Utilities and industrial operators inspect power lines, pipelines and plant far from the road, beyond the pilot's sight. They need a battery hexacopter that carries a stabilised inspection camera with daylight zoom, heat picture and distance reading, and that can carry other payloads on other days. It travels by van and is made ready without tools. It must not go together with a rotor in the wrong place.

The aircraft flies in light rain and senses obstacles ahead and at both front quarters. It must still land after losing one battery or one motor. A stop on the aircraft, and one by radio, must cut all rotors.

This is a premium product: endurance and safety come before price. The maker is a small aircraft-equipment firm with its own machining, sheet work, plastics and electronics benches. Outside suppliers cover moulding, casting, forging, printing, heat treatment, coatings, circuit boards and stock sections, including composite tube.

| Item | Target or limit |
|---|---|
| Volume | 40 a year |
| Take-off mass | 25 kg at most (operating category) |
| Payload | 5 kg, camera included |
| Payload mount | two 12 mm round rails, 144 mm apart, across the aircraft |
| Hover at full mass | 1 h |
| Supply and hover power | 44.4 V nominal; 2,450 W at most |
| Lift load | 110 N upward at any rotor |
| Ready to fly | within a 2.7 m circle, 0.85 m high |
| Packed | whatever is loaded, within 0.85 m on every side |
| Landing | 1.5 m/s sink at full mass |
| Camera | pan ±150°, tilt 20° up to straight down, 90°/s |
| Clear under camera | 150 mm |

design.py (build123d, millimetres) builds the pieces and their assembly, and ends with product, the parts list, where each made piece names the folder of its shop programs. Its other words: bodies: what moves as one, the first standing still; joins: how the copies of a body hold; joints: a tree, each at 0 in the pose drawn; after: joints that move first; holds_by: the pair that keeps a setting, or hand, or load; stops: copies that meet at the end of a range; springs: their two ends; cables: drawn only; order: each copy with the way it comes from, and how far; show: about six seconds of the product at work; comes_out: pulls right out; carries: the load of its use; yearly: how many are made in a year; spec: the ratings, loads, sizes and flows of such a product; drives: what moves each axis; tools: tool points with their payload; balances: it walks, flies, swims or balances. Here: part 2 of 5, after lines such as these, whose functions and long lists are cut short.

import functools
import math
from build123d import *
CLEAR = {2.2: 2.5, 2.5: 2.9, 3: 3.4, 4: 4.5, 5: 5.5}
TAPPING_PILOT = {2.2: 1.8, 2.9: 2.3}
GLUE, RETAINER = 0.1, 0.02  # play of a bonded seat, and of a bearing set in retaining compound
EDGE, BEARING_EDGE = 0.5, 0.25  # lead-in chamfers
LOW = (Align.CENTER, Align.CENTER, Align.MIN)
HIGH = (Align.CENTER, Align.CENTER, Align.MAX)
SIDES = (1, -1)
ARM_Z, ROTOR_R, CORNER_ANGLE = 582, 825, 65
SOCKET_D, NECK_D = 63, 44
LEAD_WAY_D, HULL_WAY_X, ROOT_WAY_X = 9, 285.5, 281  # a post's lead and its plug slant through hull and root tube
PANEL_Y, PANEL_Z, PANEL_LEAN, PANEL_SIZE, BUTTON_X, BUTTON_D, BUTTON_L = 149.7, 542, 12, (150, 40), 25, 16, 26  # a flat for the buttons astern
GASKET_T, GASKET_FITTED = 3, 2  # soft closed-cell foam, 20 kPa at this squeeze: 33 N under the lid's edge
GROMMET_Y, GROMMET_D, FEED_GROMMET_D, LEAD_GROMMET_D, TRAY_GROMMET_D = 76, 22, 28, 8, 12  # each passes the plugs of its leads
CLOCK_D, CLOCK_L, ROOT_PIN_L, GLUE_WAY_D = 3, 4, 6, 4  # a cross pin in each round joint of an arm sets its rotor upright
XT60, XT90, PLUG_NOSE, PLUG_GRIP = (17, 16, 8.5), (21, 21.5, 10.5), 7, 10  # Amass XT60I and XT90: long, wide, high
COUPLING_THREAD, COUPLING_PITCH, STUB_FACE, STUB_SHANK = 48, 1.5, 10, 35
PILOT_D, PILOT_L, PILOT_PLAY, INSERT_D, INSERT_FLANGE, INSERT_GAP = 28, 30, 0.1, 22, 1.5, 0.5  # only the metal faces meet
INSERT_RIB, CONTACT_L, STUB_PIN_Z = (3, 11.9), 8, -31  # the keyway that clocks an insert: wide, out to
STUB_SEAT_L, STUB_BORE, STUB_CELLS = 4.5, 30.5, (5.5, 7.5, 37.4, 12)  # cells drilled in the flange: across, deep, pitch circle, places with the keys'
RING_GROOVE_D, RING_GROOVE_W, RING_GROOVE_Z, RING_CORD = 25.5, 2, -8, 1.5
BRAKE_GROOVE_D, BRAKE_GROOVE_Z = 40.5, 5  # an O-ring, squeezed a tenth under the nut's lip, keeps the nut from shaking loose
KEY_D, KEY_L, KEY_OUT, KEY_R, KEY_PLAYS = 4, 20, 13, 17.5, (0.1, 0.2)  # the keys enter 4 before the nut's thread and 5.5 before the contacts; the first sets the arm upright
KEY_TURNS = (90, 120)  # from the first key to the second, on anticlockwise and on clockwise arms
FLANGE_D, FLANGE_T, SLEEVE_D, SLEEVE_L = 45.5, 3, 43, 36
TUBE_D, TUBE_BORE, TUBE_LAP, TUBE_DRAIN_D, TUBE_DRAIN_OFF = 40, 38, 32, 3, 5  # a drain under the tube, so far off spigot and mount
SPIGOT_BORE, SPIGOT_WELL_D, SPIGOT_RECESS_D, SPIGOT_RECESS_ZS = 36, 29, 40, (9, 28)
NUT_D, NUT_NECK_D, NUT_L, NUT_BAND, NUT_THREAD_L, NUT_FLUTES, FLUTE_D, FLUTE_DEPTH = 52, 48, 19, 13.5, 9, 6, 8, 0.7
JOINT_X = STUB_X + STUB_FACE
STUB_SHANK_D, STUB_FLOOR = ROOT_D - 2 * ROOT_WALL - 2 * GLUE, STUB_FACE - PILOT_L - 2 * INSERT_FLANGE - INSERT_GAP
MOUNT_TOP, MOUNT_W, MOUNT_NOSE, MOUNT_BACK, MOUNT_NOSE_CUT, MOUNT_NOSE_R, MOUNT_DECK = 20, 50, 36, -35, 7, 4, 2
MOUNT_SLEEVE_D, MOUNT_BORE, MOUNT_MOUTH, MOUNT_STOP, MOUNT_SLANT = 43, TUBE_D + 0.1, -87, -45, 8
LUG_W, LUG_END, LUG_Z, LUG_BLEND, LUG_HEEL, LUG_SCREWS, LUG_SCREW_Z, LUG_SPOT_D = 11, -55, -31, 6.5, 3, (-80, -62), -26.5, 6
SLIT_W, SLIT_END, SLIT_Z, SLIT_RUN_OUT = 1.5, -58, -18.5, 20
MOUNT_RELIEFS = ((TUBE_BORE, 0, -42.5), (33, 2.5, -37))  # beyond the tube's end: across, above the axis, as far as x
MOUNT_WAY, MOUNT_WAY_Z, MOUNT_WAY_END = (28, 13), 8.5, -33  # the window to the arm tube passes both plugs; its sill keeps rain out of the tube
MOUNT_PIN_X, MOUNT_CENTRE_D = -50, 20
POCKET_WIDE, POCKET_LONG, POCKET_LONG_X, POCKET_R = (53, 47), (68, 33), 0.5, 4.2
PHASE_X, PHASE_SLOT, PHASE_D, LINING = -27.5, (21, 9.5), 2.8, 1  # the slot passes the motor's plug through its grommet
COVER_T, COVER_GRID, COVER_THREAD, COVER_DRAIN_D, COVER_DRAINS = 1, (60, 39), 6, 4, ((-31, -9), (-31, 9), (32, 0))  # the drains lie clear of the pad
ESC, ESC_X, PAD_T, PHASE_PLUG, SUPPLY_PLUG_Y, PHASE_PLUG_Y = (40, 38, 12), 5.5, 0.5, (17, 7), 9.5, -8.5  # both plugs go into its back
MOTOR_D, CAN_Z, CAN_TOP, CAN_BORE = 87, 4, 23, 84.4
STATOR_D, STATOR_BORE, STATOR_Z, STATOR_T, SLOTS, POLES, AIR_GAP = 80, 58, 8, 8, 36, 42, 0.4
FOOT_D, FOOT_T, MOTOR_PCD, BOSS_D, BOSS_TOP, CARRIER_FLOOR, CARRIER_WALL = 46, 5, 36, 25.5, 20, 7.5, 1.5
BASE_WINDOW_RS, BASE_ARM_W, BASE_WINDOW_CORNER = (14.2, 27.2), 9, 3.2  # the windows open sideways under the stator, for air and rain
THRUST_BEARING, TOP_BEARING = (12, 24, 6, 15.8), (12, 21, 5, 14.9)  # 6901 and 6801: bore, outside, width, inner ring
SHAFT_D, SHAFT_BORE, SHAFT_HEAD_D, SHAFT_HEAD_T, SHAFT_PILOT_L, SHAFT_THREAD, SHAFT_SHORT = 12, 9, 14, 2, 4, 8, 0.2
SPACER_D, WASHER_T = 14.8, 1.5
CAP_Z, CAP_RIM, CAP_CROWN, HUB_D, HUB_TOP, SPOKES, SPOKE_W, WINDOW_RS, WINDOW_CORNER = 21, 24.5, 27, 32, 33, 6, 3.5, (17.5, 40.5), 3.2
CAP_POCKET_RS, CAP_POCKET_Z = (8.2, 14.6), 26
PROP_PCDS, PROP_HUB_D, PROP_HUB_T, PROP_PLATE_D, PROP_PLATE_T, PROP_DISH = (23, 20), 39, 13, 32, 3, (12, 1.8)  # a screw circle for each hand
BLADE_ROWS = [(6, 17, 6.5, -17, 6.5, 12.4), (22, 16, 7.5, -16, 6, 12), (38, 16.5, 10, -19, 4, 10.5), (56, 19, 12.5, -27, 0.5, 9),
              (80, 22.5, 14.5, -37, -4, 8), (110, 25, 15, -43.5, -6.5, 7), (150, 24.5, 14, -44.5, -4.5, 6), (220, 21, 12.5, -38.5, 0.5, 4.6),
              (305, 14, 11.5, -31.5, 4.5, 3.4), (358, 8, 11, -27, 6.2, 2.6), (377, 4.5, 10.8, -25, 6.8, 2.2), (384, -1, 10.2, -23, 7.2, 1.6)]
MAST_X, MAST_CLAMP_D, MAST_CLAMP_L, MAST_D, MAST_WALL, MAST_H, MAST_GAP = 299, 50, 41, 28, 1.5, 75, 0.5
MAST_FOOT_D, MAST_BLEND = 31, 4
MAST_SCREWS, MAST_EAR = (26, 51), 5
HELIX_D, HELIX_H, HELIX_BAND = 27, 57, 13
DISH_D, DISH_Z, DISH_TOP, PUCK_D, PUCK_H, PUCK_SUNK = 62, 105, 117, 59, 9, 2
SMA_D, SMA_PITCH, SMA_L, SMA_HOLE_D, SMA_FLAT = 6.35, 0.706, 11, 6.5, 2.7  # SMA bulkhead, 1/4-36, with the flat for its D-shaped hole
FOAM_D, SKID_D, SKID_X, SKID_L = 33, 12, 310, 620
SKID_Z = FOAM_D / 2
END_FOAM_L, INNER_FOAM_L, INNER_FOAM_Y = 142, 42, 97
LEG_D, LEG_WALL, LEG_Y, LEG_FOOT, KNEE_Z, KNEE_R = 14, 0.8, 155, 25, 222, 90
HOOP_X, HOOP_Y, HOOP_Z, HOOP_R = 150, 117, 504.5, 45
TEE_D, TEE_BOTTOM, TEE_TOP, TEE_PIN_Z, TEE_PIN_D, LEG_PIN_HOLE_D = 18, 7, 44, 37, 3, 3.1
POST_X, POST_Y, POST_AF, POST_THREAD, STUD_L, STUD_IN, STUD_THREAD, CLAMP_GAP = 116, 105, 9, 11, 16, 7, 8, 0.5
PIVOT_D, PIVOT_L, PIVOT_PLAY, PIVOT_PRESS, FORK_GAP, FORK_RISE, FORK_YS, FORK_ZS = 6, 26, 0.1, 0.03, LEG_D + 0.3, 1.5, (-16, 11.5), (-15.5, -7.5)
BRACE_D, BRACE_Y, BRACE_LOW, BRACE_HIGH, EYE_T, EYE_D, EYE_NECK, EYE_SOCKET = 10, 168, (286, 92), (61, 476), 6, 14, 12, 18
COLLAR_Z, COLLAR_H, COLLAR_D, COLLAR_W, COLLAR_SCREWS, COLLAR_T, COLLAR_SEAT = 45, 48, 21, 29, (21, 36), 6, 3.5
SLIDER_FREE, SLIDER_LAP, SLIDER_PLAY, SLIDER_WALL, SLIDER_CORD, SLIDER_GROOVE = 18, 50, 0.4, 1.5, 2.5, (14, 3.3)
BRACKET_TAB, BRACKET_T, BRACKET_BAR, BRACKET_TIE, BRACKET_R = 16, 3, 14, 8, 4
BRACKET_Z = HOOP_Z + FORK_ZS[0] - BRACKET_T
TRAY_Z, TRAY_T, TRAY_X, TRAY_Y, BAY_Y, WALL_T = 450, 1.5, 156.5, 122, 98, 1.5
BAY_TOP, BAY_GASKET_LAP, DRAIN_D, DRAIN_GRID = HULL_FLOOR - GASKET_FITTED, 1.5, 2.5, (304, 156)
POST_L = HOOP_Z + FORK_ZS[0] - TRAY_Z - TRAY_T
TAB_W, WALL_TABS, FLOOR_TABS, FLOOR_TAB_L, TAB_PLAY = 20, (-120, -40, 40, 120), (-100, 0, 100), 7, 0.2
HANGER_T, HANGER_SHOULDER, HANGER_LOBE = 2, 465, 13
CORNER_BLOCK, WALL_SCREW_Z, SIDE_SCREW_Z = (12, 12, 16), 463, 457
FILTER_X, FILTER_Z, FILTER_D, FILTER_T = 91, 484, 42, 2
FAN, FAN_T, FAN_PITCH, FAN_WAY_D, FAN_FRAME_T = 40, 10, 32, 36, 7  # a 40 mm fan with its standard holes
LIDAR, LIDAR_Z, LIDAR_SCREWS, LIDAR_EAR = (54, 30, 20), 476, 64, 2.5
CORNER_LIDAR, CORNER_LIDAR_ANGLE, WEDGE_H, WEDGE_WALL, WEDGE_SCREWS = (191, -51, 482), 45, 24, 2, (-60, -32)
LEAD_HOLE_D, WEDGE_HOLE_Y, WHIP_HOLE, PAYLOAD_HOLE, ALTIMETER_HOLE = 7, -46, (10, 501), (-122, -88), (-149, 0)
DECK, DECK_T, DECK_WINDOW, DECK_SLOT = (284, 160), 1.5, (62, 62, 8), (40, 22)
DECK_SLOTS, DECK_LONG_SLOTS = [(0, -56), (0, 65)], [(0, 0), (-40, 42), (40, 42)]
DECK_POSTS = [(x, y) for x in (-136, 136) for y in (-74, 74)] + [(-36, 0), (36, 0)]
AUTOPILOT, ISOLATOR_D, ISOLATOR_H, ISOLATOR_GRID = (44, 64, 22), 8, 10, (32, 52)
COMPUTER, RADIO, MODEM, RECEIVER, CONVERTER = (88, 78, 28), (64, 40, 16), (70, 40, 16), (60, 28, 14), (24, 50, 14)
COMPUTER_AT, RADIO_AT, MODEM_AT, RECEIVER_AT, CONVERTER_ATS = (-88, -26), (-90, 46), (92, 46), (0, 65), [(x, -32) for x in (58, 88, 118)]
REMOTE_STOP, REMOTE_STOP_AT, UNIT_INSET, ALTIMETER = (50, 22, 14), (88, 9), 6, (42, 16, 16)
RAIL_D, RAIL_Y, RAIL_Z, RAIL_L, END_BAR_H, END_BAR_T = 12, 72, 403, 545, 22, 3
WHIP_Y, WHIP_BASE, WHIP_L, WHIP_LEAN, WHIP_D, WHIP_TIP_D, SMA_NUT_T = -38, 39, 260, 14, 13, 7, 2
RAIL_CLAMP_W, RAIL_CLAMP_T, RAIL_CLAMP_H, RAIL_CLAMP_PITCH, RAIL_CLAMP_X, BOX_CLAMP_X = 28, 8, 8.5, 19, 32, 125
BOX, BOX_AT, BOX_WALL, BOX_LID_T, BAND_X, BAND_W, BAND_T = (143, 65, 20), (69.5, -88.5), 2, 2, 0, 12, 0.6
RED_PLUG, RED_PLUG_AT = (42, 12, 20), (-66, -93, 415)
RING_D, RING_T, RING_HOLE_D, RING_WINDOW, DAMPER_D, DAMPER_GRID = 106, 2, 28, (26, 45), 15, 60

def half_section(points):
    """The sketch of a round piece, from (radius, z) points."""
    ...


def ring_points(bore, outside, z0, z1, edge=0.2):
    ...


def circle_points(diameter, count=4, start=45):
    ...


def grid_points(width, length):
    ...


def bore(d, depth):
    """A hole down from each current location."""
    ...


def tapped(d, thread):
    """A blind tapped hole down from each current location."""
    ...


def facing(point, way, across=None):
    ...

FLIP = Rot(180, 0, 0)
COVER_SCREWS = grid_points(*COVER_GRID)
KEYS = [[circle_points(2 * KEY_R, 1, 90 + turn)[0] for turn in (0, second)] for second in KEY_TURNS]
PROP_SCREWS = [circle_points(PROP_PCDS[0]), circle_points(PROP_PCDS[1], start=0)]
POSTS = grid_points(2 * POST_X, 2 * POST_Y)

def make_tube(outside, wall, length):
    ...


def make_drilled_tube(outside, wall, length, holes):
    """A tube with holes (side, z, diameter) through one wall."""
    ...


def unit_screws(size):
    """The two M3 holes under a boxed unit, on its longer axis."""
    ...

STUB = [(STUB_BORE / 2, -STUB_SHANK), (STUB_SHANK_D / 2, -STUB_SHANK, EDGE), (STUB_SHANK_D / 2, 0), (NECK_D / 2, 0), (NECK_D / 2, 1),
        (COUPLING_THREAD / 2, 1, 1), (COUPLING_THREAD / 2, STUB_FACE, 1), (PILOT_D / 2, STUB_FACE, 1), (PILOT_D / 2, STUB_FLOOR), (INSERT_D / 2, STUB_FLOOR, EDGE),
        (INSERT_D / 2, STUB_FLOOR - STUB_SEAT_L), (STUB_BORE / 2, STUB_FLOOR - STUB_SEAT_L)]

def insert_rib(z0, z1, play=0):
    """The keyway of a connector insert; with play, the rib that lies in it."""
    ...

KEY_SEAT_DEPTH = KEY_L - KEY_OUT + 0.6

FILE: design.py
STUB_CELL_PLACES = [Pos(*p, STUB_FACE) for k, p in enumerate(circle_points(*STUB_CELLS[2:], 90)) if 30 * k not in (0, *KEY_TURNS)]
STUB_PIN_HOLE = facing((0, STUB_SHANK_D / 2, STUB_PIN_Z), (0, 1, 0))


def make_coupling_stub_ccw(hand=0):
    """Anodised all over, like spigot and nut; thread and pilot run greased."""
    with BuildPart() as stub:
        revolve(half_section(STUB), Axis.Z)
        add(insert_rib(-STUB_SHANK, STUB_FLOOR), mode=Mode.SUBTRACT)
        with Locations([(*p, STUB_FACE) for p in KEYS[hand]]):
            bore(KEY_D, KEY_SEAT_DEPTH)
        with Locations(STUB_CELL_PLACES):
            bore(*STUB_CELLS[:2])
        with Locations(STUB_PIN_HOLE):
            bore(CLOCK_D + GLUE, STUB_SHANK_D)
    return stub.part


def make_coupling_stub_cw():
    return make_coupling_stub_ccw(1)


SPIGOT = [(INSERT_D / 2, -PILOT_L, EDGE), ((PILOT_D - PILOT_PLAY) / 2, -PILOT_L, 1), ((PILOT_D - PILOT_PLAY) / 2, 0), (FLANGE_D / 2, 0, EDGE),
          (FLANGE_D / 2, FLANGE_T), (SLEEVE_D / 2, FLANGE_T), (SLEEVE_D / 2, SLEEVE_L, EDGE), (TUBE_BORE / 2 - 1.5 * GLUE, SLEEVE_L),
          (TUBE_BORE / 2 - 1.5 * GLUE, SLEEVE_L + TUBE_LAP, EDGE), (SPIGOT_BORE / 2, SLEEVE_L + TUBE_LAP), (SPIGOT_BORE / 2, SPIGOT_RECESS_ZS[0]),
          (SPIGOT_WELL_D / 2, SPIGOT_RECESS_ZS[0]), (SPIGOT_WELL_D / 2, FLANGE_T), (INSERT_D / 2 + EDGE, FLANGE_T), (INSERT_D / 2, FLANGE_T - 0.3)]
RING_GROOVES = [(RING_GROOVE_Z, PILOT_D, RING_GROOVE_D), (BRAKE_GROOVE_Z, SLEEVE_D, BRAKE_GROOVE_D)]
SPIGOT_PIN_Z = SLEEVE_L + TUBE_LAP / 2
SPIGOT_PIN_HOLE = facing((TUBE_BORE / 2, 0, SPIGOT_PIN_Z), (1, 0, 0))


def make_coupling_spigot_ccw(hand=0):
    with BuildPart() as spigot:
        revolve(half_section(SPIGOT), Axis.Z)
        for z, outside, floor in RING_GROOVES:
            with BuildSketch(Plane.XY.offset(z)):
                Circle(outside / 2 + 1)
                Circle(floor / 2, mode=Mode.SUBTRACT)
            extrude(amount=RING_GROOVE_W, mode=Mode.SUBTRACT)
        with Locations((0, 0, SPIGOT_RECESS_ZS[1])):
            bore(SPIGOT_RECESS_D, SPIGOT_RECESS_ZS[1] - SPIGOT_RECESS_ZS[0])
        add(insert_rib(-PILOT_L, FLANGE_T), mode=Mode.SUBTRACT)
        for p, play in zip(KEYS[hand], KEY_PLAYS):
            with Locations(Pos(*p) * FLIP):
                bore(KEY_D + play, SPIGOT_RECESS_ZS[0])
        with Locations(SPIGOT_PIN_HOLE):
            bore(CLOCK_D + GLUE, TUBE_BORE)
    return spigot.part


def make_coupling_spigot_cw():
    return make_coupling_spigot_ccw(1)


NUT_RELIEF_D, LIP_EDGE = COUPLING_THREAD + 0.3, 0.3
NUT = [(COUPLING_THREAD / 2, 0), (NUT_D / 2, 0, EDGE), (NUT_D / 2, NUT_BAND, EDGE), (NUT_NECK_D / 2, NUT_BAND), (NUT_NECK_D / 2, NUT_L, 1),
       (SLEEVE_D / 2 + 0.1, NUT_L), (SLEEVE_D / 2 + 0.1, NUT_THREAD_L + FLANGE_T, LIP_EDGE), (NUT_RELIEF_D / 2, NUT_THREAD_L + FLANGE_T),
       (NUT_RELIEF_D / 2, NUT_THREAD_L), (COUPLING_THREAD / 2, NUT_THREAD_L)]
FLUTES = circle_points(NUT_D + FLUTE_D - 2 * FLUTE_DEPTH, NUT_FLUTES, 0)


def make_ring_nut():
    with BuildPart() as nut:
        revolve(half_section(NUT), Axis.Z)
        with Locations([(x, y, NUT_L) for x, y in FLUTES]):
            bore(FLUTE_D, NUT_L)
    return nut.part


CONTACTS = [(-5, 0, 4), (5, 0, 4), (0, 5, 1.5)]  # plus, minus, signal: x, y, diameter


def make_arm_socket():
    with BuildPart() as socket:
        Cylinder((INSERT_D - GLUE) / 2, 12, align=HIGH)
        add(insert_rib(-10, 0, GLUE))
        Cylinder(INSERT_D / 2 + 2, INSERT_FLANGE, align=LOW)
        for x, y, d in CONTACTS:
            with Locations((x, y, INSERT_FLANGE)):
                bore(d, CONTACT_L + 1)
    return socket.part


def make_arm_plug():
    with BuildPart() as plug:
        Cylinder((INSERT_D - GLUE) / 2, 12, align=LOW)
        add(insert_rib(0, 10, GLUE))
        Cylinder(INSERT_D / 2 + 2, INSERT_FLANGE, align=HIGH)
        for x, y, d in CONTACTS:
            with Locations((x, y, -INSERT_FLANGE)):
                Cylinder(d / 2, CONTACT_L, align=HIGH)
    return plug.part


def make_o_ring(bore_d, cord=RING_CORD):
    with BuildPart() as ring:
        Torus((bore_d + cord) / 2, cord / 2)
    return ring.part


ARM_TUBE_L = ROTOR_R + MOUNT_STOP - JOINT_X - SLEEVE_L


def make_arm_tube():
    """Two holes for clocking pins in its side, and a drain under each end."""
    pins = [((1, 0, 0), z, CLOCK_D + GLUE) for z in (SPIGOT_PIN_Z - SLEEVE_L, ARM_TUBE_L + MOUNT_PIN_X - MOUNT_STOP)]
    drains = [((0, -1, 0), z, TUBE_DRAIN_D) for z in (TUBE_LAP + TUBE_DRAIN_OFF, ARM_TUBE_L + MOUNT_MOUTH - MOUNT_STOP - TUBE_DRAIN_OFF)]
    return make_drilled_tube(TUBE_D, (TUBE_D - TUBE_BORE) / 2, ARM_TUBE_L, pins + drains)


def mount_plan(inset=0):
    """The motor platform seen from above."""
    half, heel = MOUNT_W / 2 - inset, MOUNT_SLEEVE_D / 2 + 1 - inset
    back, nose = MOUNT_BACK + inset, MOUNT_NOSE - inset
    with BuildSketch() as plan:
        Polygon((back, -heel), (back + 6, -half), (nose, -half), (nose, half), (back + 6, half), (back, heel), align=None)
        chamfer(plan.vertices().group_by(Axis.X)[-1], MOUNT_NOSE_CUT - inset / 2)
        fillet(plan.vertices().filter_by_position(Axis.X, 0, MOUNT_NOSE), MOUNT_NOSE_R - inset)
    return plan.sketch


def mount_pocket():
    """The room for the speed controller and its plugs, between four screw bosses."""
    with BuildSketch() as plan:
        RectangleRounded(*POCKET_WIDE, POCKET_R)
        with Locations((POCKET_LONG_X, 0)):
            RectangleRounded(*POCKET_LONG, POCKET_R)
    return plan.sketch


def mount_sleeve(blend=LUG_BLEND):
    """The clamp sleeve and its lug, across the arm."""
    with BuildSketch() as section:
        Circle(MOUNT_SLEEVE_D / 2)
        Rectangle(LUG_W, -LUG_Z, align=(Align.CENTER, Align.MAX))
        fillet(section.vertices().group_by(Axis.Y)[1], blend)
    return section.sketch


def make_motor_mount():
    r = MOUNT_SLEEVE_D / 2
    with BuildPart() as mount:
        extrude(Plane.YZ.offset(MOUNT_MOUTH) * mount_sleeve(), amount=LUG_END + LUG_HEEL - MOUNT_MOUTH, dir=(1, 0, 0))
        with BuildSketch() as waist:
            with Locations((LUG_END, r)):
                Rectangle(-LUG_END, r, align=(Align.MIN, Align.MIN))
            fillet(waist.vertices().group_by(Axis.X)[0].sort_by(Axis.Y)[0], LUG_HEEL)
        revolve(axis=Axis.X, mode=Mode.SUBTRACT)
        with BuildSketch(Plane.YZ.offset(LUG_END + LUG_HEEL)):
            Circle(r)
        extrude(amount=MOUNT_BACK - LUG_END - LUG_HEEL)
        extrude(mount_plan(), amount=MOUNT_TOP)
        with BuildSketch(Plane.XZ):
            Polygon((MOUNT_BACK, MOUNT_SLANT - r), (MOUNT_BACK - MOUNT_SLANT - 1, -r - 1), (MOUNT_BACK, -r - 1), align=None)
        extrude(amount=r, both=True, mode=Mode.SUBTRACT)
        mouth = facing((MOUNT_MOUTH, 0, 0), (-1, 0, 0))
        with Locations(mouth):
            bore(MOUNT_BORE, MOUNT_STOP - MOUNT_MOUTH)
            Cone(MOUNT_BORE / 2, MOUNT_BORE / 2 + EDGE, EDGE, align=HIGH, mode=Mode.SUBTRACT)
        for d, z, end in MOUNT_RELIEFS:
            with Locations(Pos(0, 0, z) * mouth):
                bore(d, end - MOUNT_MOUTH)
        with BuildSketch(Plane.YZ.offset(MOUNT_STOP)):
            with Locations((0, MOUNT_WAY_Z)):
                SlotOverall(*MOUNT_WAY)
        extrude(amount=MOUNT_WAY_END - MOUNT_STOP, mode=Mode.SUBTRACT)
        with BuildSketch(Plane.XZ):
            with Locations((MOUNT_MOUTH, SLIT_Z - SLIT_RUN_OUT)):
                SlotCenterToCenter(2 * (SLIT_END - MOUNT_MOUTH), 2 * SLIT_RUN_OUT)
        extrude(amount=SLIT_W / 2, both=True, mode=Mode.SUBTRACT)
        with Locations([facing((x, LUG_W / 2, LUG_SCREW_Z), (0, 1, 0)) for x in LUG_SCREWS]):
            bore(CLEAR[3], LUG_W / 2)
            bore(3, LUG_W + 1)
            Cylinder(LUG_SPOT_D / 2, 3, align=LOW, mode=Mode.SUBTRACT)
        extrude(mount_pocket(), amount=MOUNT_TOP - MOUNT_DECK, mode=Mode.SUBTRACT)
        with BuildSketch(Plane.XY.offset(MOUNT_TOP)):
            Circle(MOUNT_CENTRE_D / 2)
            with Locations(circle_points(MOTOR_PCD)):
                Circle(CLEAR[4] / 2)
            with Locations((PHASE_X, 0)):
                SlotOverall(*PHASE_SLOT, rotation=90)
        extrude(amount=-MOUNT_DECK, mode=Mode.SUBTRACT)
        with Locations(facing((MOUNT_PIN_X, r, 0), (0, 1, 0))):
            bore(CLOCK_D, r)
        with Locations([Pos(*p) * FLIP for p in COVER_SCREWS]):
            tapped(2.5, COVER_THREAD)
    return mount.part


def make_mount_cover():
    with BuildPart() as cover:
        with BuildSketch():
            add(mount_plan(0.5))
            with Locations(COVER_SCREWS):
                Circle(CLEAR[2.5] / 2, mode=Mode.SUBTRACT)
            with Locations(*COVER_DRAINS):
                Circle(COVER_DRAIN_D / 2, mode=Mode.SUBTRACT)
        extrude(amount=COVER_T)
    return cover.part


def make_phase_grommet():
    with BuildPart() as grommet:
        for z, beyond, high, mode in ((-LINING, LINING, LINING, Mode.ADD), (0, 0, MOUNT_DECK, Mode.ADD), (MOUNT_DECK, LINING, LINING, Mode.ADD),
                                      (-LINING, -LINING, MOUNT_DECK + 2 * LINING, Mode.SUBTRACT)):
            with BuildSketch(Plane.XY.offset(z)):
                SlotOverall(*[size + 2 * beyond for size in PHASE_SLOT], rotation=90)
            extrude(amount=high, mode=mode)
    return grommet.part


ESC_SOCKETS = [facing((-ESC[0] / 2, y, ESC[2] / 2), (-1, 0, 0), (0, 1, 0)) for y in (SUPPLY_PLUG_Y, PHASE_PLUG_Y)]


def make_phase_plug():
    with BuildPart() as plug:
        with BuildSketch():
            SlotOverall(*PHASE_PLUG)
        extrude(amount=PLUG_GRIP)
        with BuildSketch():
            SlotOverall(*[size - 2 for size in PHASE_PLUG])
        extrude(amount=-PLUG_NOSE)
    return plug.part


def make_speed_controller():
    with BuildPart() as controller:
        add(make_block(ESC))
        with Locations(ESC_SOCKETS[0]):
            Box(XT60[1] - 2, XT60[2] - 2, PLUG_NOSE, align=HIGH, mode=Mode.SUBTRACT)
        add(ESC_SOCKETS[1] * make_phase_plug(), mode=Mode.SUBTRACT)
    return controller.part


def make_block(size, corner=1):
    with BuildPart() as block:
        with BuildSketch():
            RectangleRounded(*size[:2], corner)
        extrude(amount=size[2])
    return block.part


# ---------------------------------------------------------------- rotor motor and propeller

CARRIER_D, CARRIER_TOP, TOP_SEAT_D = STATOR_BORE - GLUE / 2, STATOR_Z + STATOR_T, TOP_BEARING[1] + RETAINER
MOTOR_BASE = [(THRUST_BEARING[1] / 2, 0, 0.3), (FOOT_D / 2, 0, EDGE), (FOOT_D / 2, FOOT_T), (STATOR_BORE / 2 + 1, FOOT_T, EDGE),
              (STATOR_BORE / 2 + 1, STATOR_Z), (CARRIER_D / 2, STATOR_Z), (CARRIER_D / 2, CARRIER_TOP, EDGE), (BOSS_D / 2, CARRIER_TOP),
              (BOSS_D / 2, BOSS_TOP, EDGE), (TOP_SEAT_D / 2, BOSS_TOP, 0.3), (TOP_SEAT_D / 2, THRUST_BEARING[2]), (THRUST_BEARING[1] / 2, THRUST_BEARING[2])]


def base_windows():
    return spoked_windows(*BASE_WINDOW_RS, 4, BASE_ARM_W, BASE_WINDOW_CORNER, 45)


def make_motor_base():
    with BuildPart() as base:
        revolve(half_section(MOTOR_BASE), Axis.Z)
        with BuildSketch(Plane.XY.offset(CARRIER_FLOOR)):
            Circle(STATOR_BORE / 2 - CARRIER_WALL)
            Circle(BOSS_D / 2, mode=Mode.SUBTRACT)
        extrude(amount=BOSS_TOP, mode=Mode.SUBTRACT)
        with Locations([(x, y, CARRIER_FLOOR) for x, y in circle_points(MOTOR_PCD)]):
            bore(4, CARRIER_FLOOR)
        extrude(base_windows(), amount=CARRIER_FLOOR, dir=(0, 0, 1), mode=Mode.SUBTRACT)
    return base.part


def make_stator_core(bore_d, outside, thick, slots, tooth):
    with BuildPart() as core:
        with BuildSketch():
            Circle(outside / 2)
            Circle(outside / 2 - 1, mode=Mode.SUBTRACT)
            with PolarLocations(outside / 2, slots, 180 / slots):
                Rectangle(4, 1.2, mode=Mode.SUBTRACT)
            with PolarLocations((outside + bore_d) / 4, slots):
                Rectangle((outside - bore_d) / 2 - 1, tooth)
            Circle(bore_d / 2 + 2)
            Circle(bore_d / 2, mode=Mode.SUBTRACT)
        extrude(amount=thick)
    return core.part


def make_winding(bore_d, outside, thick, slots, tooth, overhang):
    """A coil round each tooth, linked underneath."""
    inner, outer = bore_d / 2 + 2.3, outside / 2 - 1.3
    width = 2 * inner * math.tan(math.pi / slots) - 0.4
    with BuildPart() as coil:
        with BuildSketch(Plane.YZ.offset(inner)) as section:
            with Locations((0, thick / 2)):
                Rectangle(width, thick + 2 * overhang)
            chamfer(section.vertices(), width / 4)
            with Locations((0, thick / 2)):
                Rectangle(tooth, thick, mode=Mode.SUBTRACT)
        extrude(amount=outer - inner)
    with BuildPart() as winding:
        with PolarLocations(0, slots):
            add(coil.part)
        revolve(half_section([(inner + 0.5, -overhang - 0.5), (inner + 2, -overhang - 0.5), (inner + 2, 0.5 - overhang), (inner + 0.5, 0.5 - overhang)]), Axis.Z)
    return winding.part


def make_magnet_ring(outside, iron_bore, height, magnet_bore, magnet_z, magnet_h, poles):
    """A steel back ring lined with magnets."""
    with BuildPart() as ring:
        revolve(half_section(ring_points(iron_bore, outside, 0, height, 0.15)), Axis.Z)
        with Locations((0, 0, magnet_z)):
            with PolarLocations(magnet_bore / 2, poles):
                Box((iron_bore - magnet_bore) / 2 + 0.1, 0.8 * math.pi * magnet_bore / poles, magnet_h, align=(Align.MIN, Align.CENTER, Align.MIN))
    return ring.part


MOTOR_CAP = [(SHAFT_D / 2, BOSS_TOP), (SPACER_D / 2, BOSS_TOP), (SPACER_D / 2, CAP_Z), ((CAN_BORE - GLUE / 2) / 2, CAP_Z, 0.3), ((CAN_BORE - GLUE / 2) / 2, CAN_TOP),
             (MOTOR_D / 2, CAN_TOP), (MOTOR_D / 2, CAP_RIM, EDGE), (WINDOW_RS[1], CAP_RIM), (HUB_D / 2, CAP_CROWN), (HUB_D / 2, HUB_TOP, EDGE),
             (SHAFT_HEAD_D / 2 + 0.1, HUB_TOP), (SHAFT_HEAD_D / 2 + 0.1, HUB_TOP - SHAFT_HEAD_T), (SHAFT_D / 2, HUB_TOP - SHAFT_HEAD_T, EDGE)]


def spoked_windows(inner, outer, count, spoke, corner, start=0):
    """The openings of a ring between straight spokes."""
    with BuildSketch() as windows:
        Circle(outer)
        Circle(inner, mode=Mode.SUBTRACT)
        with PolarLocations(outer / 2 + 1, count, start):
            Rectangle(outer, spoke, mode=Mode.SUBTRACT)
        fillet(windows.vertices(), corner)
    return windows.sketch


def cap_windows():
    return spoked_windows(*WINDOW_RS, SPOKES, SPOKE_W, WINDOW_CORNER, 180 / SPOKES)


def make_motor_cap_ccw(hand=0):
    with BuildPart() as cap:
        revolve(half_section(MOTOR_CAP), Axis.Z)
        extrude(cap_windows(), amount=HUB_TOP, dir=(0, 0, 1), mode=Mode.SUBTRACT)
        with BuildSketch():
            Circle(CAP_POCKET_RS[1])
            Circle(CAP_POCKET_RS[0], mode=Mode.SUBTRACT)
        extrude(amount=CAP_POCKET_Z, mode=Mode.SUBTRACT)
        with Locations([(x, y, HUB_TOP) for x, y in PROP_SCREWS[hand]]):
            bore(3, HUB_TOP)
    return cap.part


def make_motor_cap_cw():
    return make_motor_cap_ccw(1)


SHAFT_PRESS = 0.03
MOTOR_SHAFT = [(0, SHAFT_SHORT), (SHAFT_D / 2, SHAFT_SHORT, EDGE), (SHAFT_D / 2, BOSS_TOP), ((SHAFT_D + SHAFT_PRESS) / 2, BOSS_TOP + 0.5),
               ((SHAFT_D + SHAFT_PRESS) / 2, HUB_TOP - SHAFT_HEAD_T), (SHAFT_HEAD_D / 2, HUB_TOP - SHAFT_HEAD_T), (SHAFT_HEAD_D / 2, HUB_TOP - SHAFT_SHORT),
               (SHAFT_D / 2 - 0.02, HUB_TOP - SHAFT_SHORT), (SHAFT_D / 2 - 0.02, HUB_TOP + SHAFT_PILOT_L, EDGE), (0, HUB_TOP + SHAFT_PILOT_L)]


def make_motor_shaft():
    with BuildPart() as shaft:
        revolve(half_section(MOTOR_SHAFT), Axis.Z)
        with Locations((0, 0, HUB_TOP + SHAFT_PILOT_L)):
            bore(SHAFT_BORE, HUB_TOP + SHAFT_PILOT_L - SHAFT_THREAD)
            bore(4, HUB_TOP + SHAFT_PILOT_L)
    return shaft.part


MOTOR_SPACER = (SHAFT_D + 0.1, SPACER_D, BOSS_TOP - TOP_BEARING[2] - THRUST_BEARING[2])  # bore, outside, length
THRUST_WASHER = (CLEAR[4], SPACER_D + 0.7, WASHER_T)
PROP_PLATE = [(0, 0), (PROP_PLATE_D / 2, 0, 0.3), (PROP_PLATE_D / 2, PROP_PLATE_T, 0.8), (PROP_DISH[0] / 2, PROP_PLATE_T, EDGE),
              (PROP_DISH[0] / 2, PROP_PLATE_T - PROP_DISH[1]), (0, PROP_PLATE_T - PROP_DISH[1])]  # its dished middle keeps rain out of the hollow shaft


def make_round(points):
    with BuildPart() as piece:
        revolve(half_section(points), Axis.Z)
    return piece.part


def make_ring(bore_d, outside, length):
    return make_tube(outside, (outside - bore_d) / 2, length)


def make_motor_spacer():
    return make_ring(*MOTOR_SPACER)


def make_thrust_washer():
    return make_ring(*THRUST_WASHER)


def make_prop_plate():
    with BuildPart() as plate:
        revolve(half_section(PROP_PLATE), Axis.Z)
        with Locations([(x, y, PROP_PLATE_T) for circle in PROP_SCREWS for x, y in circle]):  # one plate serves both hands
            bore(CLEAR[3], PROP_PLATE_T)
    return plate.part


def blade_section(radius, lead_y, lead_z, trail_y, trail_z, thick):
    """A cambered aerofoil; near the hub it fills out to a rounded bar."""
    lead, chord = Vector(radius, lead_y, lead_z), Vector(0, trail_y - lead_y, trail_z - lead_z)
    up, foil = Vector(0, chord.Z, -chord.Y).normalized(), min(max((radius - 22) / 50, 0), 1)
    points = []
    for k in range(14):
        along, side = (1 - math.cos(k * math.pi / 7)) / 2, math.sin(k * math.pi / 7)
        half = math.copysign(abs(side) ** (0.45 + 0.55 * foil), side) * thick / 2 * (1 + foil * (0.45 - 1.05 * along)) if k % 7 else 0
        points.append(lead + chord * along + up * (half + foil * 0.14 * chord.length * along * (1 - along)))
    return Face(Wire([Edge.make_spline(points, periodic=True, parameters=list(range(15)))]))

@functools.cache
def make_propeller_ccw(hand=0):
    with BuildPart() as blade:
        loft([blade_section(*row) for row in BLADE_ROWS])
    with BuildPart() as propeller:
        Cylinder(PROP_HUB_D / 2, PROP_HUB_T, align=LOW)
        fillet(propeller.edges().filter_by(GeomType.CIRCLE), 2)
        with PolarLocations(0, 2):
            add(blade.part)
        with Locations((0, 0, PROP_HUB_T)):
            bore(SHAFT_D, PROP_HUB_T)
            with Locations(PROP_SCREWS[hand]):
                bore(3.2, PROP_HUB_T)
    return propeller.part


def make_propeller_cw():
    with BuildPart() as propeller:
        add(make_propeller_ccw(1))
        mirror(about=Plane.XZ, mode=Mode.REPLACE)
    return propeller.part


# ---------------------------------------------------------------- antennas

def mast_clamp():
    """The upper half of a clamp round a socket's neck, with a screw rib each side."""
    with BuildPart() as clamp:
        with BuildSketch(Plane.YZ):
            Circle(MAST_CLAMP_D / 2)
            RectangleRounded(MAST_SCREWS[1] + 5.5, 2 * MAST_EAR + 10, 3.5)
            with Locations((0, MAST_GAP)):
                Rectangle(2 * MAST_CLAMP_D, MAST_CLAMP_D, align=(Align.CENTER, Align.MAX), mode=Mode.SUBTRACT)
        extrude(amount=MAST_CLAMP_L / 2, both=True)
    return clamp.part


def mast(outside, inside):
    """A post that flares into half a clamp; it is bedded in sealant, which shuts the lead's hole in the hull."""
    foot, room = MAST_FOOT_D / 2, MAST_FOOT_D / 2 - MAST_WALL
    with BuildPart() as post:
        add(mast_clamp())
        revolve(half_section([(0, 5), (foot, 5), *outside]), Axis.Z)
        fillet(post.edges().filter_by(GeomType.BSPLINE), MAST_BLEND)
        revolve(half_section([(0, 0), (room, 0), *inside]), Axis.Z, mode=Mode.SUBTRACT)
        Cylinder(NECK_D / 2 + GLUE, MAST_CLAMP_L, rotation=(0, 90, 0), mode=Mode.SUBTRACT)
        with Locations(facing((HULL_WAY_X - MAST_X + 1, 0, NECK_D / 2), (1, 0, 1))):
            Cylinder(LEAD_WAY_D / 2 - 1, 2 * LEAD_WAY_D, mode=Mode.SUBTRACT)  # the lead's way
        with Locations([Pos(x, y, MAST_GAP) * FLIP for x, y in grid_points(*MAST_SCREWS)]):
            bore(TAPPING_PILOT[2.2], MAST_CLAMP_D / 2)
    return post.part


def make_antenna_post():
    r, room = MAST_D / 2, MAST_D / 2 - MAST_WALL
    return mast([(r, MAST_H, EDGE), (0, MAST_H)], [(room, MAST_H - END_BAR_T), (SMA_HOLE_D / 2, MAST_H - END_BAR_T), (SMA_HOLE_D / 2, MAST_H), (0, MAST_H)])


def make_compass_post():
    r, room, seat = MAST_D / 2, MAST_D / 2 - MAST_WALL, DISH_TOP - PUCK_SUNK
    return mast([(r, DISH_Z, 3), (DISH_D / 2, DISH_TOP - 6, 2.5), (DISH_D / 2, DISH_TOP), (0, DISH_TOP)],
                [(room, DISH_Z + 1.5), (PUCK_D / 2 - 3, seat - 3), (PUCK_D / 2 - 3, seat), (PUCK_D / 2 + GLUE, seat), (PUCK_D / 2 + GLUE, DISH_TOP), (0, DISH_TOP)])


def make_post_cap():
    with BuildPart() as cap:
        add(mast_clamp())
        Cylinder(NECK_D / 2, MAST_CLAMP_L, rotation=(0, 90, 0), mode=Mode.SUBTRACT)
        with Locations([(x, y, MAST_CLAMP_D / 2) for x, y in grid_points(*MAST_SCREWS)]):
            bore(CLEAR[2.2], MAST_CLAMP_D / 2)
            bore(4.6, MAST_CLAMP_D / 2 - MAST_EAR + 1.5)
    return cap.part


def make_helix_antenna():
    r = HELIX_D / 2
    with BuildPart() as antenna:
        revolve(half_section([(SMA_D / 2, 0), (r + 0.7, 0, EDGE), (r + 0.7, HELIX_BAND), (r, HELIX_BAND + 1), (r - 0.5, HELIX_H), (0, HELIX_H), (0, 9), (SMA_D / 2, 9)]), Axis.Z)
        fillet(antenna.faces().sort_by(Axis.Z)[-1].edges(), 2.5)
    return antenna.part


def make_compass_puck():
    with BuildPart() as puck:
        with BuildSketch(Plane.XZ):
            with BuildLine():
                Polyline((0, PUCK_H), (0, 0), (PUCK_D / 2, 0), (PUCK_D / 2, PUCK_SUNK + 2))
                Spline((PUCK_D / 2, PUCK_SUNK + 2), (PUCK_D / 2 - 6, PUCK_H - 1.5), (0, PUCK_H), tangents=((0, 1), (-1, 0)), tangent_scalars=(0.5, 1))
            make_face()
        revolve(axis=Axis.Z)
    return puck.part


def make_sma_socket():
    with BuildPart() as socket:
        Cylinder(SMA_D / 2, SMA_L, align=LOW)
        with Locations((0, SMA_FLAT, 0)):
            Box(SMA_D, 1, SMA_L, align=(Align.CENTER, Align.MIN, Align.MIN), mode=Mode.SUBTRACT)
        with BuildSketch():
            RegularPolygon(4, 6, major_radius=False)
        extrude(amount=-2)
        Cylinder(2, 8, align=HIGH)
    return socket.part


def make_whip_antenna():
    """A hinged dipole: its base runs out along z, and the whip hangs along -y."""
    with BuildPart() as whip:
        revolve(half_section([(SMA_D / 2, 0), (5, 0), (5, 6), (WHIP_D / 2, 7), (WHIP_D / 2, 24), (5, 27), (5, WHIP_BASE), (0, WHIP_BASE), (0, 7), (SMA_D / 2, 7)]), Axis.Z)
        rod = [(0, -7), (WHIP_D / 2, -7, 2), (WHIP_D / 2, 70), (WHIP_TIP_D / 2, WHIP_L, 1.5), (0, WHIP_L)]
        add(Pos(0, 0, WHIP_BASE) * Rot(90 - WHIP_LEAN, 0, 0) * make_round(rod))
    return whip.part


# ---------------------------------------------------------------- undercarriage

HOOP_CORNERS = [(-SKID_X, -LEG_Y, LEG_FOOT), (-SKID_X, -LEG_Y, KNEE_Z), (-HOOP_X, -HOOP_Y, HOOP_Z),
                (HOOP_X, -HOOP_Y, HOOP_Z), (SKID_X, -LEG_Y, KNEE_Z), (SKID_X, -LEG_Y, LEG_FOOT)]
HOOP_RADII = (KNEE_R, HOOP_R, HOOP_R, KNEE_R)


def rounded_run(corners, radii):
    """The (point, direction) at both ends of a run of straights, and at both ends of each bend."""
    corners = [Vector(c) for c in corners]
    ways = [(b - a).normalized() for a, b in zip(corners, corners[1:])]
    run = [(corners[0], ways[0])]
    for corner, before, after, radius in zip(corners[1:], ways, ways[1:], radii):
        reach = radius * math.tan(math.radians(before.get_angle(after)) / 2)
        run += [(corner - before * reach, before), (corner + after * reach, after)]
    return run + [(corners[-1], ways[-1])]


def make_leg_hoop():
    """Chrome-moly tube at 45 HRC, pinned on its neutral axis. A foot bears 580 N (1090 MPa), and with sliding skids the four
    then hold 39 J: under rotor lift they spring back from a sink of 1.6 m/s, which is 32 J."""
    run = rounded_run(HOOP_CORNERS, HOOP_RADII)
    with BuildPart() as hoop:
        with BuildLine() as path:
            for k, ((a, way), (b, _)) in enumerate(zip(run, run[1:])):
                TangentArc(a, b, tangent=way) if k % 2 else Line(a, b)
        with BuildSketch(Plane(origin=HOOP_CORNERS[0])):
            Circle(LEG_D / 2)
            Circle(LEG_D / 2 - LEG_WALL, mode=Mode.SUBTRACT)
        sweep(path=path.wire())
        with Locations([facing((s * SKID_X, LEG_D - LEG_Y, TEE_PIN_Z), (0, 1, 0)) for s in SIDES]):
            bore(LEG_PIN_HOLE_D, 2 * LEG_D)
        with Locations([facing((s * POST_X, LEG_D - HOOP_Y, HOOP_Z), (0, 1, 0)) for s in SIDES]):
            bore(PIVOT_D + PIVOT_PLAY, 2 * LEG_D)
    return hoop.part


def half_clamp(width, height, tube):
    """Half of a tube clamp in outline; the tube's axis is at the origin."""
    with BuildSketch() as outline:
        with Locations((0, CLAMP_GAP)):
            Rectangle(width, height - CLAMP_GAP, align=(Align.CENTER, Align.MIN))
        Circle(tube / 2, mode=Mode.SUBTRACT)
        fillet(outline.vertices().group_by(Axis.Y)[-1], 1)
    return outline.sketch


def make_rail_clamp():
    with BuildPart() as clamp:
        extrude(half_clamp(RAIL_CLAMP_W, RAIL_CLAMP_H, RAIL_D), amount=RAIL_CLAMP_T)
        with Locations([facing((s * RAIL_CLAMP_PITCH / 2, RAIL_CLAMP_H, RAIL_CLAMP_T / 2), (0, 1, 0)) for s in SIDES]):
            bore(CLEAR[3], RAIL_CLAMP_H)
    return clamp.part


def make_tray_post(length=POST_L):
    with BuildPart() as post:
        with BuildSketch():
            RegularPolygon(POST_AF / 2, 6, major_radius=False)
        extrude(amount=length)
        with Locations(FLIP, Pos(0, 0, length)):
            tapped(4, POST_THREAD)
    return post.part


def make_short_tray_post():
    """Astern, the brace bracket lies between pillar and post."""
    return make_tray_post(POST_L - BRACKET_T)


BRACKET_BACK = BRACE_Y - EYE_T / 2 - POST_Y
BRACKET_BEND = BRACKET_BACK - BRACKET_T - BRACKET_R


def bracket_plan():
    """The level part of the brace bracket, about the middle of the rear studs: an arm from each stud, and a tie."""
    knee = (BRACE_HIGH[0], BRACKET_BEND - BRACKET_BAR)
    with BuildSketch() as plan:
        SlotCenterPoint(((POST_X + knee[0]) / 2, knee[1] / 2), knee, BRACKET_BAR)
        with Locations((POST_X, 0)):
            Circle(CLEAR[4] / 2, mode=Mode.SUBTRACT)
        with Locations(knee):
            Rectangle(BRACKET_TAB, BRACKET_BAR, align=(Align.CENTER, Align.MIN))
            Rectangle(BRACE_HIGH[0], BRACKET_TIE, align=(Align.MAX, Align.CENTER))
        mirror(about=Plane.YZ)
    return plan.sketch


def bracket_tabs(drop):
    """The two tabs that take the braces, from their bends (y = 0) to their holes so far on."""
    with BuildSketch() as tabs:
        with Locations([(s * BRACE_HIGH[0], drop) for s in SIDES]):
            Rectangle(BRACKET_TAB, drop, align=(Align.CENTER, Align.MAX))
            Circle(BRACKET_TAB / 2)
            Circle(CLEAR[4] / 2, mode=Mode.SUBTRACT)
        Rectangle(4 * POST_X, BRACKET_TAB, align=(Align.CENTER, Align.MAX), mode=Mode.SUBTRACT)
    return tabs.sketch


BRACKET_DROP = BRACKET_Z - BRACKET_R - BRACE_HIGH[1]


def make_brace_bracket():
    with BuildPart() as bracket:
        extrude(bracket_plan(), amount=BRACKET_T, dir=(0, 0, 1))
        with BuildSketch(*[Plane.YZ.offset(s * BRACE_HIGH[0]) for s in SIDES]):
            with Locations((BRACKET_BEND, -BRACKET_R)):
                Circle(BRACKET_R + BRACKET_T)
                Circle(BRACKET_R, mode=Mode.SUBTRACT)
                Rectangle(20, 20, align=(Align.MIN, Align.MIN), mode=Mode.INTERSECT)
        extrude(amount=BRACKET_TAB / 2, both=True)
        extrude(Pos(0, BRACKET_BACK, -BRACKET_R) * Rot(-90, 0, 0) * bracket_tabs(BRACKET_DROP), amount=BRACKET_T, dir=(0, -1, 0))
    return bracket.part


TEE = [(0, TEE_BOTTOM), (TEE_D / 2, TEE_BOTTOM, 1.5), (TEE_D / 2, TEE_TOP, EDGE), ((LEG_D + GLUE) / 2, TEE_TOP, EDGE), ((LEG_D + GLUE) / 2, LEG_FOOT), (0, LEG_FOOT)]


def make_skid_tee():
    with BuildPart() as tee:
        revolve(half_section(TEE), Axis.Z)
        for z, d in ((SKID_Z, SKID_D + GLUE), (TEE_PIN_Z, TEE_PIN_D)):
            with Locations(facing((0, TEE_D, z), (0, 1, 0))):
                bore(d, 2 * TEE_D)
    return tee.part


def make_end_foam():
    return make_ring(SKID_D, FOAM_D, END_FOAM_L)


def make_inner_foam():
    return make_ring(SKID_D, FOAM_D, INNER_FOAM_L)


COLLAR_HOLES = [(x, COLLAR_H / 2 + z) for x, z in grid_points(*COLLAR_SCREWS)]


def collar_half(ear, hole):
    """Half of the clamp on a rear leg, on the +y side; the ear (1, -1 or 0) takes the brace."""
    eye = (ear * (SKID_X - BRACE_LOW[0]), BRACE_LOW[1] - COLLAR_Z)
    face = BRACE_Y - EYE_T / 2 - LEG_Y
    with BuildPart() as collar:
        with BuildSketch():
            Circle(COLLAR_D / 2)
            RectangleRounded(COLLAR_W, 2 * COLLAR_T, 2)
        extrude(amount=COLLAR_H)
        if ear:
            with BuildSketch(Plane.XZ.offset(-face)):
                with Locations(eye):
                    Circle(EYE_D / 2)
                Polygon((ear * 5, 18), (eye[0] + ear * 5, eye[1] - 4.8), eye, (ear * 5, COLLAR_H), align=None)
            extrude(amount=EYE_T)
            with Locations(facing((eye[0], face, eye[1]), (0, 1, 0))):
                bore(CLEAR[4], face)
        with Locations((0, CLAMP_GAP, 0)):
            Box(COLLAR_W, COLLAR_D, COLLAR_H, align=(Align.CENTER, Align.MAX, Align.MIN), mode=Mode.SUBTRACT)
        Cylinder(LEG_D / 2, COLLAR_H, align=LOW, mode=Mode.SUBTRACT)
        with Locations([facing((x, CLAMP_GAP, z), (0, -1, 0)) for x, z in COLLAR_HOLES]):
            bore(hole, COLLAR_D)
        if not ear:
            with Locations([facing((x, COLLAR_SEAT, z), (0, -1, 0)) for x, z in COLLAR_HOLES]):
                bore(4.8, COLLAR_D)
    return collar.part


def make_left_brace_collar():
    return collar_half(-1, TAPPING_PILOT[2.2])


def make_right_brace_collar():
    return collar_half(1, TAPPING_PILOT[2.2])


def make_collar_cap():
    return collar_half(0, CLEAR[2.2])


def brace_eye(socket):
    """An eye about y, with a socket along z for the brace."""
    with BuildPart() as end:
        revolve(half_section([(0, 8), (EYE_T / 2, 8), *socket, (0, EYE_NECK + 2)]), Axis.Z)
        with BuildSketch(Plane.XZ):
            Circle(EYE_D / 2 - 1)
            Rectangle(EYE_D - 3, EYE_NECK, align=(Align.CENTER, Align.MIN))
            Circle(CLEAR[4] / 2, mode=Mode.SUBTRACT)
        extrude(amount=EYE_T / 2, both=True)
        with Locations((0, -EYE_T / 2, 0)):
            Box(2 * EYE_D, EYE_D, 2 * EYE_NECK + 1, align=(Align.CENTER, Align.MAX, Align.CENTER), mode=Mode.SUBTRACT)
    return end.part


def make_brace_end():
    seat, mouth = BRACE_D / 2 + GLUE, EYE_NECK + EYE_SOCKET + 2
    return brace_eye([(EYE_D / 2, EYE_NECK - 1), (EYE_D / 2, mouth, EDGE), (seat, mouth, EDGE), (seat, EYE_NECK + 2)])


SLIDER_MOUTH = EYE_NECK + 2 + SLIDER_FREE + SLIDER_LAP
SLIDER_RING_Z = SLIDER_MOUTH - 2 - SLIDER_GROOVE[1] / 2


def make_brace_slider():
    """The brace slides in it against an O-ring, 25 out at the full load of a landing: it damps the legs, and neither stiffens them nor strains the bracket."""
    seat, groove = (BRACE_D + SLIDER_PLAY) / 2, SLIDER_GROOVE[0] / 2
    near, far = [SLIDER_RING_Z + s * SLIDER_GROOVE[1] / 2 for s in (-1, 1)]
    return brace_eye([(seat + SLIDER_WALL, EYE_NECK - 1), (seat + SLIDER_WALL, near - 4), (groove + SLIDER_WALL, near - 1), (groove + SLIDER_WALL, SLIDER_MOUTH, EDGE),
                      (seat, SLIDER_MOUTH, EDGE), (seat, far), (groove, far), (groove, near), (seat, near), (seat, EYE_NECK + 2)])


BRACE_L = math.dist(BRACE_LOW, BRACE_HIGH) - 2 * (EYE_NECK + 2) - SLIDER_FREE


# ---------------------------------------------------------------- avionics bay

BAY_Z, WALL_Y = TRAY_Z + TRAY_T, BAY_Y - WALL_T / 2
FAN_HOLES = grid_points(FAN_PITCH, FAN_PITCH)  # the upper two are used: a driver reaches them over the computer
CORNER_X, CORNER_Y = TRAY_X - CORNER_BLOCK[0] / 2, BAY_Y - WALL_T - CORNER_BLOCK[1] / 2
CORNERS = grid_points(2 * CORNER_X, 2 * CORNER_Y)


def make_tray_floor():
    with BuildPart() as floor:
        with BuildSketch():
            RectangleRounded(2 * TRAY_X, 2 * TRAY_Y, 4)
            with Locations([(0, y) for y in FLOOR_TABS]):
                RectangleRounded(2 * (TRAY_X + FLOOR_TAB_L), TAB_W, 2)
            with Locations([(x, s * WALL_Y) for x in WALL_TABS for s in SIDES]):
                Rectangle(TAB_W + TAB_PLAY, WALL_T + TAB_PLAY, mode=Mode.SUBTRACT)
            for points, d in ((POSTS, CLEAR[4]), (DECK_POSTS, CLEAR[3]), ([PAYLOAD_HOLE], TRAY_GROMMET_D), ([ALTIMETER_HOLE], LEAD_HOLE_D),
                              (grid_points(*DRAIN_GRID), DRAIN_D)):
                with Locations(points):
                    Circle(d / 2, mode=Mode.SUBTRACT)
        extrude(amount=TRAY_T)
    return floor.part


def bay_wall(holes):
    """An end wall, y up from the tray, with two air openings, two screw holes and the holes (x, height, diameter)."""
    with BuildPart() as wall:
        with BuildSketch():
            Rectangle(2 * TRAY_X, BAY_TOP - BAY_Z, align=(Align.CENTER, Align.MIN))
            with Locations([(x, 0) for x in WALL_TABS]):
                Rectangle(TAB_W, 2 * TRAY_T)
            for x, z, d in holes + [hole for s in SIDES for hole in ((s * FILTER_X, FILTER_Z, FAN_WAY_D), (s * CORNER_X, WALL_SCREW_Z, CLEAR[3]))]:
                with Locations((x, z - BAY_Z)):
                    Circle(d / 2, mode=Mode.SUBTRACT)
        extrude(amount=WALL_T)
    return wall.part


def make_front_wall():
    return bay_wall([(0, LIDAR_Z, LEAD_HOLE_D)] + [(s * LIDAR_SCREWS / 2, LIDAR_Z, CLEAR[3]) for s in SIDES])


def make_rear_wall():
    return bay_wall([])


def make_corner_block():
    """Screwed to an end wall and a hanger, it holds them square and together; its two holes pass each other."""
    with BuildPart() as block:
        add(make_block(CORNER_BLOCK))
        with Locations(facing((0, CORNER_BLOCK[1] / 2, WALL_SCREW_Z - BAY_Z), (0, 1, 0)), facing((CORNER_BLOCK[0] / 2, 0, SIDE_SCREW_Z - BAY_Z), (1, 0, 0))):
            bore(TAPPING_PILOT[2.9], CORNER_BLOCK[0])
    return block.part


def make_bay_gasket():
    """Stuck under the hull, it seals the tops of the bay's four walls."""
    with BuildPart() as gasket:
        with BuildSketch():
            RectangleRounded(2 * (TRAY_X + HANGER_T + BAY_GASKET_LAP), 2 * (BAY_Y + BAY_GASKET_LAP), 2)
            RectangleRounded(2 * (TRAY_X - BAY_GASKET_LAP), 2 * (BAY_Y - WALL_T - BAY_GASKET_LAP), 2, mode=Mode.SUBTRACT)
        extrude(amount=GASKET_T)
    return gasket.part


def make_rail_hanger():
    """A side wall of the bay that runs on down to the rails; x along the aircraft, y up from the tray's underside."""
    top, shoulder, rail = BAY_TOP - TRAY_Z, HANGER_SHOULDER - TRAY_Z, RAIL_Z - TRAY_Z
    half = [(RAIL_Y - 40, -10), (RAIL_Y - HANGER_LOBE + 1, rail - 5), (RAIL_Y + HANGER_LOBE - 1, rail - 5), (TRAY_Y - 12, -8), (TRAY_Y, -8), (TRAY_Y, shoulder), (BAY_Y, shoulder), (BAY_Y, top)]
    holes = [(s * RAIL_Y, RAIL_Z, RAIL_D + 2 * GLUE) for s in SIDES] + [(y, CORNER_LIDAR[2], CLEAR[3]) for y in WEDGE_SCREWS]
    holes += [(s * CORNER_Y, SIDE_SCREW_Z, CLEAR[3]) for s in SIDES]
    with BuildPart() as hanger:
        with BuildSketch() as outline:
            Polygon(*half, *[(-x, y) for x, y in half[::-1]], align=None)
            fillet(outline.vertices().filter_by_position(Axis.Y, -12, shoulder + 1), 6)
            with Locations([(s * RAIL_Y, rail) for s in SIDES]):
                Circle(HANGER_LOBE)
            with Locations([(y, TRAY_T / 2) for y in FLOOR_TABS]):
                Rectangle(TAB_W + TAB_PLAY, TRAY_T + TAB_PLAY, mode=Mode.SUBTRACT)
            for y, z, d in holes + [(WEDGE_HOLE_Y, CORNER_LIDAR[2], LEAD_HOLE_D), (*WHIP_HOLE, LEAD_GROMMET_D)]:
                with Locations((y, z - TRAY_Z)):
                    Circle(d / 2, mode=Mode.SUBTRACT)
        extrude(amount=HANGER_T)
    return hanger.part


def make_end_bar():
    with BuildPart() as bar:
        with BuildSketch():
            SlotCenterToCenter(2 * RAIL_Y, END_BAR_H)
            with Locations([(s * RAIL_Y, 0) for s in SIDES]):
                Circle(RAIL_D / 2 + GLUE, mode=Mode.SUBTRACT)
            with Locations((WHIP_Y, 0)):
                Circle(SMA_HOLE_D / 2, mode=Mode.SUBTRACT)
            with Locations((WHIP_Y, SMA_FLAT + (SMA_HOLE_D - SMA_D) / 2)):
                Rectangle(SMA_HOLE_D, 1, align=(Align.CENTER, Align.MIN))
        extrude(amount=END_BAR_T)
    return bar.part


def make_air_filter():
    """Open-cell filter foam, 30 pores an inch: the fans pass 3.5 L/s through inlet and outlet, and the bay's 33 W warm that by 8 K."""
    return make_disc(FILTER_D, FILTER_T)


def make_fan_frame():
    with BuildPart() as frame:
        with BuildSketch():
            RectangleRounded(FAN, FAN, 3)
            Circle(FAN_WAY_D / 2, mode=Mode.SUBTRACT)
            with Locations(FAN_HOLES[:2]):
                Circle(TAPPING_PILOT[2.9] / 2, mode=Mode.SUBTRACT)
        extrude(amount=FAN_FRAME_T)
    return frame.part


def make_fan():
    with BuildPart() as fan:
        with BuildSketch():
            RectangleRounded(FAN, FAN, 3)
            add(spoked_windows(10, FAN / 2 - 1.5, 7, 1.5, 0.5), mode=Mode.SUBTRACT)
            with Locations(FAN_HOLES):
                Circle(CLEAR[3] / 2, mode=Mode.SUBTRACT)
        extrude(amount=FAN_T)
    return fan.part


def make_lidar():
    """An obstacle sensor that looks along z, with two windows and a screw ear each side."""
    with BuildPart() as lidar:
        with BuildSketch():
            RectangleRounded(*LIDAR[:2], 4)
        extrude(amount=LIDAR[2])
        chamfer(lidar.faces().sort_by(Axis.Z)[-1].edges(), 1.2)
        with BuildSketch():
            SlotCenterToCenter(LIDAR_SCREWS, 9)
            with Locations([(s * LIDAR_SCREWS / 2, 0) for s in SIDES]):
                Circle(CLEAR[3] / 2, mode=Mode.SUBTRACT)
        extrude(amount=LIDAR_EAR)
        with Locations([(s * 10.5, 0, LIDAR[2]) for s in SIDES]):
            Box(20, 20, 1, align=HIGH, mode=Mode.SUBTRACT)
    return lidar.part


CORNER_WAY = Vector(math.sin(math.radians(CORNER_LIDAR_ANGLE)), -math.cos(math.radians(CORNER_LIDAR_ANGLE)))
WEDGE_SEAT = facing((CORNER_LIDAR[0] - TRAY_X - HANGER_T, CORNER_LIDAR[1], 0), CORNER_WAY, (-CORNER_WAY.Y, CORNER_WAY.X, 0))


def make_sensor_wedge():
    """The hollow bracket that turns a corner sensor outward; x = 0 lies on the hanger."""
    near, far = [tuple((WEDGE_SEAT * Pos(s * (LIDAR_SCREWS / 2 + 5), 0, 0)).position)[:2] for s in (-1, 1)]
    screws = [WEDGE_SEAT * Pos(s * LIDAR_SCREWS / 2, 0, 0) for s in SIDES] + [facing((0, y, 0), (-1, 0, 0)) for y in WEDGE_SCREWS]
    with BuildSketch() as outline:
        Polygon((0, near[1]), near, far, (far[0] - 5, far[1] + 5), (0, far[1] + 5), align=None)
    with BuildPart() as wedge:
        with BuildSketch():
            add(outline.sketch)
            offset(amount=-WEDGE_WALL, mode=Mode.SUBTRACT)
        extrude(amount=WEDGE_H / 2, both=True)
        with Locations(screws):
            Cylinder(3.5, 9, align=HIGH)
        extrude(outline.sketch, amount=WEDGE_H / 2, both=True, mode=Mode.INTERSECT)
        with Locations(screws):
            bore(TAPPING_PILOT[2.9], 9)
        with Locations(WEDGE_SEAT, facing((0, WEDGE_HOLE_Y, 0), (-1, 0, 0))):
            bore(LEAD_HOLE_D, 10)
    return wedge.part


UNITS = [(COMPUTER, COMPUTER_AT), (RADIO, RADIO_AT), (MODEM, MODEM_AT), (RECEIVER, RECEIVER_AT), (REMOTE_STOP, REMOTE_STOP_AT)] + [(CONVERTER, at) for at in CONVERTER_ATS]
UNIT_SCREWS = [(at[0] + x, at[1] + y) for size, at in UNITS for x, y in unit_screws(size)] + grid_points(*ISOLATOR_GRID)


def make_avionics_deck():
    with BuildPart() as deck:
        with BuildSketch():
            RectangleRounded(*DECK, 6)
            with Locations(DECK_POSTS + UNIT_SCREWS):
                Circle(CLEAR[3] / 2, mode=Mode.SUBTRACT)
            with Locations(COMPUTER_AT):
                RectangleRounded(*DECK_WINDOW, mode=Mode.SUBTRACT)
            with Locations(RADIO_AT, MODEM_AT, *DECK_SLOTS):
                SlotOverall(*DECK_SLOT, mode=Mode.SUBTRACT)
            with Locations(DECK_LONG_SLOTS):
                SlotOverall(*DECK_SLOT, rotation=90, mode=Mode.SUBTRACT)
        extrude(amount=DECK_T)
    return deck.part


def make_isolator():
    with BuildPart() as isolator:
        Cylinder(ISOLATOR_D / 2, ISOLATOR_H, align=LOW)
        Cylinder(1.5, ISOLATOR_H + 5, align=LOW)
        with Locations(FLIP):
            bore(3, 5.5)
    return isolator.part


def make_button(*head):
    r = BUTTON_D / 2
    return make_round([(0, -BUTTON_L), (r - 1, -BUTTON_L), (r, -14), (r, 0), (r + 1.5, 0), (r + 1.5, 2, 1), (r - 2, 2), *head])


def make_stop_button():
    return make_button((6, 10), (15, 11), (15, 17, 2), (0, 20))


def make_arming_button():
    return make_button((6, 3, EDGE), (0, 3))


def make_altimeter():
    with BuildPart() as altimeter:
        add(make_block(ALTIMETER, 4))
        with Locations([Pos(s * 8, 0, 0) * FLIP for s in SIDES]):
            bore(11, 2)
    return altimeter.part


# ---------------------------------------------------------------- payload mount

RAIL_CLAMPS = grid_points(2 * RAIL_CLAMP_X, 2 * RAIL_Y)
RAIL_CLAMPS = RAIL_CLAMPS[:2] + RAIL_CLAMPS[:1:-1] + [(BOX_CLAMP_X, -RAIL_Y)]  # the last two carry the payload box
CLAMP_SCREWS = [(x, y + s * RAIL_CLAMP_PITCH / 2) for x, y in RAIL_CLAMPS for s in SIDES]
DAMPERS = grid_points(DAMPER_GRID, DAMPER_GRID)
BOX_BOSSES, BOX_BOSS_H = [(x - BOX_AT[0], y - BOX_AT[1]) for x, y in CLAMP_SCREWS[6:]], 9
BOX_INLET, BOX_OUTLET = (RED_PLUG_AT[1] - BOX_AT[1], 9), (-56, 11)
BOX_PORTS = [facing((-BOX[0] / 2, *BOX_INLET), (-1, 0, 0)), facing((BOX_OUTLET[0], BOX[1] / 2, BOX_OUTLET[1]), (0, 1, 0))]
GIMBAL_BOARD, GIMBAL_BOARD_AT, BOX_RIB_X = (88, 26, 7), (-11, -14, BOX_WALL + 2), 35
BOX_WELL, BOX_WELL_D = (POST_X - BOX_AT[0], -POST_Y - BOX_AT[1]), 9  # with the box's lid slid off, a key reaches the tray screw above
